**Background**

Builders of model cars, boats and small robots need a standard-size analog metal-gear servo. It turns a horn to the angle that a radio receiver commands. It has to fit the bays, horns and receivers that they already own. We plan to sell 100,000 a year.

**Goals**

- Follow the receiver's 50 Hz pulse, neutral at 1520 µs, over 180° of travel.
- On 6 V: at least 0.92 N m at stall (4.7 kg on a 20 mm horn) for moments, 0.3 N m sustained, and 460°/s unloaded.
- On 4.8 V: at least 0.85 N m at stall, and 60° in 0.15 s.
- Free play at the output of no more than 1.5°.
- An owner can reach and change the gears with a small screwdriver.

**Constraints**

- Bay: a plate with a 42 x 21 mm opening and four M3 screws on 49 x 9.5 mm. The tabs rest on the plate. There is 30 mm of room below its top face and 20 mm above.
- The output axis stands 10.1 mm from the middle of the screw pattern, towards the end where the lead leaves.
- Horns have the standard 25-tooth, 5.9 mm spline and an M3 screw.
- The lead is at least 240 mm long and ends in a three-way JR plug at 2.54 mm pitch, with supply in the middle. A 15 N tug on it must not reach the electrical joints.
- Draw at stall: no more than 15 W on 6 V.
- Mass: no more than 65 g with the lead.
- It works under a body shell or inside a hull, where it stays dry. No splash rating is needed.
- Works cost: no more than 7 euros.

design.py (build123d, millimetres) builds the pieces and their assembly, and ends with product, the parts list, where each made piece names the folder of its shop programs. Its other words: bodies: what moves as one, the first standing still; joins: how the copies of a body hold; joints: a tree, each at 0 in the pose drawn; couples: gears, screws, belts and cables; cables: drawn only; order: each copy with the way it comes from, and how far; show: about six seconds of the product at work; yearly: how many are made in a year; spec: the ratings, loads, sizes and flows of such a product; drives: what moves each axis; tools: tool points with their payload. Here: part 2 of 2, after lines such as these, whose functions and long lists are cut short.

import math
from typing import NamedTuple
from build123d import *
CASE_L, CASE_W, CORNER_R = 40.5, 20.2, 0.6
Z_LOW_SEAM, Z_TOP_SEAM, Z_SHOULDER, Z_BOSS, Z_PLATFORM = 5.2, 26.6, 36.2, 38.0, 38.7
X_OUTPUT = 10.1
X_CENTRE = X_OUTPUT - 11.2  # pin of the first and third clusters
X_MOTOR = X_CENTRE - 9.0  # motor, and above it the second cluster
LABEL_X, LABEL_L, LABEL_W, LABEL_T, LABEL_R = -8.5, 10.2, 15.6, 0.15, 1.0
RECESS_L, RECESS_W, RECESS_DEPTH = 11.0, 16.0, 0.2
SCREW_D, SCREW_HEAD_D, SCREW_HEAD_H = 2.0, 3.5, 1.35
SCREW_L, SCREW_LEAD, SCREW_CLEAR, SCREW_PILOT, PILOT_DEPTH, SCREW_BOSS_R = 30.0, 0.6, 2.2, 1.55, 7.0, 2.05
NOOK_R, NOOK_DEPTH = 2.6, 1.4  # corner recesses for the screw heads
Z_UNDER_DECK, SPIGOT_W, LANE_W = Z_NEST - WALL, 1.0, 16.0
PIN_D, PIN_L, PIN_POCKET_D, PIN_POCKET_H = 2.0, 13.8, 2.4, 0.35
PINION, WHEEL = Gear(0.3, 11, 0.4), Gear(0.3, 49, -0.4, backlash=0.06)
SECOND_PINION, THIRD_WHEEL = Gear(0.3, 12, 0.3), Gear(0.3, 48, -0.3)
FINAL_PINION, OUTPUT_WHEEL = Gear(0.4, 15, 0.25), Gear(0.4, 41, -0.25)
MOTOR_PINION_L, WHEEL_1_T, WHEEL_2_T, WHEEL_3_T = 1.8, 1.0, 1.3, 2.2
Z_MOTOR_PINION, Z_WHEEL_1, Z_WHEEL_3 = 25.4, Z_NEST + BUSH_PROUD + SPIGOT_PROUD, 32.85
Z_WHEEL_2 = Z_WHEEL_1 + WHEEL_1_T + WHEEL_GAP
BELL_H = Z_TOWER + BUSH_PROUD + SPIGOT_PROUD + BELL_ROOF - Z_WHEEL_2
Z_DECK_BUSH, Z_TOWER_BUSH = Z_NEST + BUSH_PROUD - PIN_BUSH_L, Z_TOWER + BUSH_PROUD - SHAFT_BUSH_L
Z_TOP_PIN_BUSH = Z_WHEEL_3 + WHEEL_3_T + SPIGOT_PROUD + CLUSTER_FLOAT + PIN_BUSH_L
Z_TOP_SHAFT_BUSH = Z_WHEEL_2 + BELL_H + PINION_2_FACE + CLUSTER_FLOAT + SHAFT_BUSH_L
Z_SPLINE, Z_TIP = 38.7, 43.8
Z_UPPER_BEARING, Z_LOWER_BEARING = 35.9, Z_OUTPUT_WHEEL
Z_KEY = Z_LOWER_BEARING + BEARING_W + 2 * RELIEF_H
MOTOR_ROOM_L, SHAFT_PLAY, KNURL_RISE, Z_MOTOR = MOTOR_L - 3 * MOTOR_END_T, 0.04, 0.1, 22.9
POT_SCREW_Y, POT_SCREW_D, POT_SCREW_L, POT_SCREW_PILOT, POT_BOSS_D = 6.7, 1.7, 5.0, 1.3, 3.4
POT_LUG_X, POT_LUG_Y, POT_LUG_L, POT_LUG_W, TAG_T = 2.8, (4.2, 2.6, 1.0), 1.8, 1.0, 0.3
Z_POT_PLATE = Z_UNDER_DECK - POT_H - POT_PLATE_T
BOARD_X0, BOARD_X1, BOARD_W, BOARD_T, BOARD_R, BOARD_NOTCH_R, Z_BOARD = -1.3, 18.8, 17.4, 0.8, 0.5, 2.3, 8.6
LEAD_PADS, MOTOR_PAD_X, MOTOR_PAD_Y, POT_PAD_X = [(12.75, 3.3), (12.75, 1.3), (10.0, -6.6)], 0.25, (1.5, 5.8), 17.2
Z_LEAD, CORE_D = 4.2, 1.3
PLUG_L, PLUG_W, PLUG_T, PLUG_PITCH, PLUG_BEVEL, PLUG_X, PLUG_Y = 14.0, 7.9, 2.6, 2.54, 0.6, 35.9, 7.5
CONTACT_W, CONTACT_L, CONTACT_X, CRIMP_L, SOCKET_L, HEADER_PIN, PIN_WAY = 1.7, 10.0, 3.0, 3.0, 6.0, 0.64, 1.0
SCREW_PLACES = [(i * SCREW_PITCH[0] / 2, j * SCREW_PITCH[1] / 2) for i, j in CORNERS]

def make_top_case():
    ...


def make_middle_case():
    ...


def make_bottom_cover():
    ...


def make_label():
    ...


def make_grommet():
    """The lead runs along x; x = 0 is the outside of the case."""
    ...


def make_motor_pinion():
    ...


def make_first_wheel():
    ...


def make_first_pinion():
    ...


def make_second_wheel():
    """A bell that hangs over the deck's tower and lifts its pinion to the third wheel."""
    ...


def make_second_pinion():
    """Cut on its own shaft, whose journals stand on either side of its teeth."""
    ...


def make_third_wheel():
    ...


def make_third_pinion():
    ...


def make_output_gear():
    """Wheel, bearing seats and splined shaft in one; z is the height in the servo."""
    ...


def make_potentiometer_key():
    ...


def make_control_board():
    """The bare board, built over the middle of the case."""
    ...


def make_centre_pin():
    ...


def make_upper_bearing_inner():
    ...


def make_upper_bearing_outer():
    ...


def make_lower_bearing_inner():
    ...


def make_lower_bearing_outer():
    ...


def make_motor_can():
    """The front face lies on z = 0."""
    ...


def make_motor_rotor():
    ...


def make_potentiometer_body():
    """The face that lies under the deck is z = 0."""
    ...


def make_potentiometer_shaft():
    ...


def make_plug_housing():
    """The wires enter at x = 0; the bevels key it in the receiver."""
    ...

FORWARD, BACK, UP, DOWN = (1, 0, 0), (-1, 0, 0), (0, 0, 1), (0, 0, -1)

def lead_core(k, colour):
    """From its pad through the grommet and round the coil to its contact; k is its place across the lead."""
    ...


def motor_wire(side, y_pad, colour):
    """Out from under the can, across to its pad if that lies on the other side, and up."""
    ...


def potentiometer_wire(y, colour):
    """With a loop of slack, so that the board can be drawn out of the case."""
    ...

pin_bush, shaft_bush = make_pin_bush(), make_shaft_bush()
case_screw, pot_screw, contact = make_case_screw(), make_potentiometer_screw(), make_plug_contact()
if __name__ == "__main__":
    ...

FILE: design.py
    assembly = Compound(children=[
        Location((0, 0, 0)) * make_middle_case(),  # Middle case-1
        Location((0, 0, 0)) * make_top_case(),  # Top case-1
        Location((0, 0, 0)) * make_bottom_cover(),  # Bottom cover-1
        *[Location((x, y, NOOK_DEPTH), (180, 0, 20 * k)) * case_screw for k, (x, y) in enumerate(SCREW_PLACES)],  # Case screw
        Location((LABEL_X, 0, Z_PLATFORM - RECESS_DEPTH)) * make_label(),  # Label-1
        Location((X_CENTRE, 0, Z_DECK_BUSH)) * pin_bush,  # Pin bush-1
        Location((X_CENTRE, 0, Z_TOP_PIN_BUSH), (180, 0, 0)) * pin_bush,  # Pin bush-2
        Location((X_MOTOR, 0, Z_TOWER_BUSH)) * shaft_bush,  # Shaft bush-1
        Location((X_MOTOR, 0, Z_TOP_SHAFT_BUSH), (180, 0, 0)) * shaft_bush,  # Shaft bush-2
        Location((X_CENTRE, 0, Z_DECK_BUSH - PIN_POCKET_H)) * make_centre_pin(),  # Centre pin-1
        Location((X_MOTOR, 0, Z_MOTOR)) * make_motor_can(),  # Motor can-1
        Location((X_MOTOR, 0, Z_MOTOR)) * make_motor_rotor(),  # Motor rotor-1
        Location((X_MOTOR, 0, Z_MOTOR_PINION)) * make_motor_pinion(),  # Motor pinion-1
        Location((X_CENTRE, 0, Z_WHEEL_1 + WHEEL_1_T), (180, 0, 0)) * make_first_wheel(),  # First wheel-1
        Location((X_CENTRE, 0, Z_WHEEL_1 + WHEEL_1_T)) * make_first_pinion(),  # First pinion-1
        Location((X_MOTOR, 0, Z_WHEEL_2)) * make_second_wheel(),  # Second wheel-1
        Location((X_MOTOR, 0, Z_WHEEL_2 + BELL_H), 180 / SECOND_PINION.teeth) * make_second_pinion(),  # Second pinion-1
        Location((X_CENTRE, 0, Z_WHEEL_3)) * make_third_wheel(),  # Third wheel-1
        Location((X_CENTRE, 0, Z_WHEEL_3), (180, 0, 0)) * make_third_pinion(),  # Third pinion-1
        Location((X_OUTPUT, 0, 0)) * make_output_gear(),  # Output gear-1
        Location((X_OUTPUT, 0, Z_KEY)) * make_potentiometer_key(),  # Potentiometer key-1
        Location((X_OUTPUT, 0, Z_UPPER_BEARING)) * make_upper_bearing_inner(),  # Upper bearing inner-1
        Location((X_OUTPUT, 0, Z_UPPER_BEARING)) * make_upper_bearing_outer(),  # Upper bearing outer-1
        Location((X_OUTPUT, 0, Z_LOWER_BEARING)) * make_lower_bearing_inner(),  # Lower bearing inner-1
        Location((X_OUTPUT, 0, Z_LOWER_BEARING)) * make_lower_bearing_outer(),  # Lower bearing outer-1
        Location((X_OUTPUT, 0, Z_UNDER_DECK)) * make_potentiometer_body(),  # Potentiometer body-1
        Location((X_OUTPUT, 0, Z_UNDER_DECK)) * make_potentiometer_shaft(),  # Potentiometer shaft-1
        *[Location((X_OUTPUT, side * POT_SCREW_Y, Z_POT_PLATE), (180, 0, 0)) * pot_screw for side in (1, -1)],  # Potentiometer screw
        Location((0, 0, Z_BOARD)) * make_control_board(),  # Control board-1
        Location((CASE_L / 2, 0, Z_LEAD)) * make_grommet(),  # Grommet-1
        Location((PLUG_X, PLUG_Y, PLUG_T / 2), 180) * make_plug_housing(),  # Plug housing-1
        *[Location((PLUG_X - CONTACT_X, PLUG_Y + k * PLUG_PITCH, PLUG_T / 2), 180) * contact for k in (-1, 0, 1)],  # Plug contact
    ])

MOTOR = "brushed DC servo motor 17 x 20, 6 V, 18600 rpm, stall 7.2 mN m at 2.6 A, 1.5 mm shaft knurled to 1.6"
POTENTIOMETER = "servo potentiometer 5k linear, 220 deg, flatted shaft"
MR106 = "open ball bearing MR106, 6 x 10 x 2.5"
CASE = {"material": "ABS", "finish": "#25292d plastic"}
BRASS = {"material": "brass C360", "finish": "brass"}
GEAR_STEEL = {"material": "alloy steel 42CrMo4", "finish": "steel"}  # hardened, and greased for life

product = {
    "name": "Standard-size analog metal-gear servo",
    "yearly": 100000,
    "pieces": {
        "Top case": {"folder": "top_case", **CASE},
        "Middle case": {"folder": "middle_case", **CASE},
        "Bottom cover": {"folder": "bottom_cover", **CASE},
        "Label": {"folder": "label", "material": "PET", "finish": "#4f9bea plastic"},
        "Grommet": {"folder": "grommet", "material": "rubber", "finish": "black rubber"},
        "Output gear": {"folder": "output_gear", "material": "stainless steel 420", "finish": "stainless steel"},
        "Motor pinion": {"folder": "motor_pinion", **BRASS},
        "First wheel": {"folder": "first_wheel", **BRASS},
        "Second wheel": {"folder": "second_wheel", **BRASS},
        "Third wheel": {"folder": "third_wheel", **GEAR_STEEL},
        "First pinion": {"folder": "first_pinion", **GEAR_STEEL},
        "Second pinion": {"folder": "second_pinion", **GEAR_STEEL},
        "Third pinion": {"folder": "third_pinion", **GEAR_STEEL},
        "Pin bush": {"folder": "pin_bush", **BRASS},
        "Shaft bush": {"folder": "shaft_bush", **BRASS},
        "Potentiometer key": {"folder": "potentiometer_key", "material": "PA6", "finish": "white plastic"},
        "Control board": {"folder": "control_board", "material": "FR4", "finish": "green plastic"},
        "Centre pin": {"bought": "hardened needle roller 2 x 13.8, DIN 5402", "material": "hardened steel, 60 HRC", "finish": "ground steel", "grams": 0.34},
        "Upper bearing inner": {"bought": MR106, "material": "bearing steel", "finish": "steel", "grams": 0.2},
        "Upper bearing outer": {"bought": MR106, "material": "bearing steel", "finish": "steel", "grams": 0.4},
        "Lower bearing inner": {"bought": MR106, "material": "bearing steel", "finish": "steel", "grams": 0.2},
        "Lower bearing outer": {"bought": MR106, "material": "bearing steel", "finish": "steel", "grams": 0.4},
        "Motor can": {"bought": MOTOR, "material": "steel", "finish": "zinc steel", "grams": 13.0},
        "Motor rotor": {"bought": MOTOR, "material": "steel", "finish": "steel", "grams": 6.0},
        "Potentiometer body": {"bought": POTENTIOMETER, "material": "plastic", "finish": "dark green plastic", "grams": 1.0},
        "Potentiometer shaft": {"bought": POTENTIOMETER, "material": "brass", "finish": "nickel", "grams": 0.6},
        "Case screw": {"bought": "cross-recessed pan head screw for plastics 2 x 30", "material": "steel", "finish": "blackened steel", "grams": 0.7,
                       "threads": [{"male": True, "d": SCREW_D, "pitch": -SCREW_LEAD, "from": [0, 0, 8 - SCREW_L], "to": [0, 0, -SCREW_L]}]},
        "Potentiometer screw": {"bought": "cross-recessed pan head screw for plastics 1.7 x 5", "material": "steel", "finish": "zinc steel", "grams": 0.14,
                                "threads": [{"male": True, "d": POT_SCREW_D, "pitch": -SCREW_LEAD, "from": [0, 0, 0], "to": [0, 0, -POT_SCREW_L]}]},
        "Plug housing": {"bought": "JR servo plug housing, 3 ways, 2.54 mm", "material": "PA6", "finish": "black plastic", "grams": 0.2},
        "Plug contact": {"bought": "crimp socket contact, 2.54 mm, 3 A", "material": "phosphor bronze", "finish": "gold", "grams": 0.07},
    },
    "bodies": {
        "case": [],
        "output": ["Output gear-1", "Potentiometer key-1", "Potentiometer shaft-1", "Upper bearing inner-1", "Lower bearing outer-1"],
        "third cluster": ["Third wheel-1", "Third pinion-1"],
        "second cluster": ["Second wheel-1", "Second pinion-1"],
        "first cluster": ["First wheel-1", "First pinion-1"],
        "rotor": ["Motor rotor-1", "Motor pinion-1"],
    },
    # The smooth fits in plastic only take up play: key and bearings are each shut in along their axis.
    # The centre pin is a slip fit, shut in between the floors of its two pockets.
    # The motor is centred by its boss, clocked by the deck's peg and kept up by the cover's ribs; the glue stops it rattling.
    "joins": [
        ["Label-1", "Top case-1", "glue"],
        ["Motor can-1", "Middle case-1", "glue"],
        ["Pin bush-1", "Middle case-1", "press"],
        ["Pin bush-2", "Top case-1", "press"],
        ["Shaft bush-1", "Middle case-1", "press"],
        ["Shaft bush-2", "Top case-1", "press"],
        ["Motor pinion-1", "Motor rotor-1", "press"],
        ["First pinion-1", "First wheel-1", "press"],
        ["Second pinion-1", "Second wheel-1", "press"],
        ["Third pinion-1", "Third wheel-1", "press"],
        ["Potentiometer key-1", "Output gear-1", "press"],
        ["Upper bearing outer-1", "Top case-1", "press"],
        ["Lower bearing inner-1", "Middle case-1", "press"],
        *[[f"Plug contact-{k}", "Plug housing-1", "snap"] for k in (1, 2, 3)],
    ],
    # The output's range is the controller's; the stop lug meets its blocks at STOP_ANGLE, just beyond it.
    "joints": [
        {"name": "output", "type": "hinge", "on": "case", "moves": "output", "at": [X_OUTPUT, 0, Z_UPPER_BEARING], "axis": [0, 0, 1], "range": [-90, 90]},
        {"name": "third cluster", "type": "hinge", "on": "case", "moves": "third cluster", "at": [X_CENTRE, 0, Z_WHEEL_3], "axis": [0, 0, 1]},
        {"name": "second cluster", "type": "hinge", "on": "case", "moves": "second cluster", "at": [X_MOTOR, 0, Z_WHEEL_3], "axis": [0, 0, 1]},
        {"name": "first cluster", "type": "hinge", "on": "case", "moves": "first cluster", "at": [X_CENTRE, 0, Z_WHEEL_2], "axis": [0, 0, 1]},
        {"name": "rotor", "type": "hinge", "on": "case", "moves": "rotor", "at": [X_MOTOR, 0, Z_MOTOR], "axis": [0, 0, 1]},
    ],
    # The motor drives the train; the couples are listed from the output back to it
    "couples": [
        {"follows": "third cluster", "drive": "output", "ratio": -OUTPUT_WHEEL.teeth / FINAL_PINION.teeth, "between": ["Third pinion-1", "Output gear-1"]},
        {"follows": "second cluster", "drive": "third cluster", "ratio": -THIRD_WHEEL.teeth / SECOND_PINION.teeth, "between": ["Second pinion-1", "Third wheel-1"]},
        {"follows": "first cluster", "drive": "second cluster", "ratio": -WHEEL.teeth / PINION.teeth, "between": ["First pinion-1", "Second wheel-1"]},
        {"follows": "rotor", "drive": "first cluster", "ratio": -WHEEL.teeth / PINION.teeth, "between": ["Motor pinion-1", "First wheel-1"]},
    ],
    "drives": [{"joint": "output", "by": ["Motor can-1", "Motor rotor-1"], "rated": 0.3, "peak": 0.92, "speed": 460, "brake": False}],
    # Servos are sold by their stall pull: 4.7 kg at the end of a 20 mm horn, for moments only; 1.5 kg there is the rated torque.
    # The horn is an accessory, so the point stands on the axis
    "tools": [{"on": "Output gear-1", "at": [X_OUTPUT, 0, Z_TIP], "payload_kg": 4.7}],
    # One rail: 4.8 to 6 V from the receiver, 2.5 A at stall, by the red and brown cores (22 AWG) to J1 of the board.
    # Command: 50 Hz pulses, 1520 us at neutral, by the orange core to the controller U1; the trimmer RV2 sets neutral.
    # Motor: from the MOSFET bridge Q1 to Q4 by the two 1 mm wires at M1.
    # Potentiometer: U1's regulated rail, wiper and ground by the three 0.6 mm wires at RV1.
    # There is no brake and no stop button: the drive stops with its supply.
    "cables": [
        lead_core(1, "brown"), lead_core(0, "red"), lead_core(-1, "orange"),
        motor_wire(-1, MOTOR_PAD_Y[0], "black"), motor_wire(1, MOTOR_PAD_Y[1], "red"),
        *[potentiometer_wire(y, colour) for y, colour in zip(POT_LUG_Y, ("black", "white", "red"))],
    ],
    # Motor and potentiometer go in with the case upside down. It is then turned upright for the gears, and not turned again until the top case is on.
    # The lead is crimped to its contacts and threaded through the grommet first. All wires are soldered before the board goes in,
    # teeth and bearings are greased before the top case goes on, and neutral is trimmed before the cover. The order lists only the pieces
    "order": [
        {"put": ["Middle case-1"]},
        {"put": ["Pin bush-1", "Shaft bush-1"], "from": UP, "travel": 10},
        {"group": "motor", "steps": [{"put": ["Motor can-1", "Motor rotor-1"]}, {"put": ["Motor pinion-1"], "from": UP, "travel": 5}]},
        {"put": ["@motor"], "from": DOWN, "travel": 30},
        {"put": ["Potentiometer body-1", "Potentiometer shaft-1"], "from": DOWN, "travel": 35},
        {"put": ["Potentiometer screw-1", "Potentiometer screw-2"], "from": DOWN, "travel": 42},
        {"group": "first cluster", "steps": [{"put": ["First wheel-1"]}, {"put": ["First pinion-1"], "from": UP, "travel": 5}]},
        {"put": ["@first cluster"], "path": [[0, 0, 1.28], [0, -25, 0]]},
        {"put": ["Centre pin-1"], "from": UP, "travel": 15},
        {"put": ["Lower bearing inner-1", "Lower bearing outer-1"], "from": UP, "travel": 15},
        {"group": "second cluster", "steps": [{"put": ["Second wheel-1"]}, {"put": ["Second pinion-1"], "from": UP, "travel": 6}]},
        {"put": ["@second cluster"], "from": UP, "travel": 15},
        {"group": "output", "steps": [{"put": ["Output gear-1"]}, {"put": ["Potentiometer key-1"], "from": DOWN, "travel": 8}]},
        {"put": ["@output"], "from": UP, "travel": 15},
        {"group": "third cluster", "steps": [{"put": ["Third wheel-1"]}, {"put": ["Third pinion-1"], "from": DOWN, "travel": 5}]},
        {"put": ["@third cluster"], "from": UP, "travel": 25},
        {"group": "top", "steps": [
            {"put": ["Top case-1"]},
            {"put": ["Pin bush-2", "Shaft bush-2"], "from": DOWN, "travel": 15},
            {"put": ["Upper bearing inner-1", "Upper bearing outer-1"], "from": DOWN, "travel": 15}]},
        {"put": ["@top"], "from": UP, "travel": 55},
        {"put": ["Control board-1"], "from": DOWN, "travel": 40},
        {"put": ["Grommet-1"], "from": DOWN, "travel": 20},
        {"put": ["Bottom cover-1"], "from": DOWN, "travel": 50},
        {"put": [f"Case screw-{k}" for k in (1, 2, 3, 4)], "from": DOWN, "travel": 80},
        {"put": ["Label-1"], "from": UP, "travel": 65},
        {"group": "plug", "steps": [{"put": ["Plug housing-1"]}, {"put": [f"Plug contact-{k}" for k in (1, 2, 3)], "from": FORWARD, "travel": 15}]},
        {"put": ["@plug"], "from": FORWARD, "travel": 15},
    ],
    "show": [
        {"move": {"output": 60}, "seconds": 1},
        {"move": {"output": -60}, "seconds": 1.2},
        {"move": {"output": 90}, "seconds": 1.4},
        {"move": {"output": -90}, "seconds": 1.6},
        {"move": {"output": 0}, "seconds": 1},
    ],
    "spec": {"grams": 55.6, "volts": 6, "watts": 15, "loads": [
        {"joint": "output", "newton_metres": 1.1},
        {"on": "Output gear-1", "newtons": 55, "way": [0, 1, 0], "at": [X_OUTPUT, 0, Z_TIP]},  # the stall pull of a 20 mm horn
    ]},
}
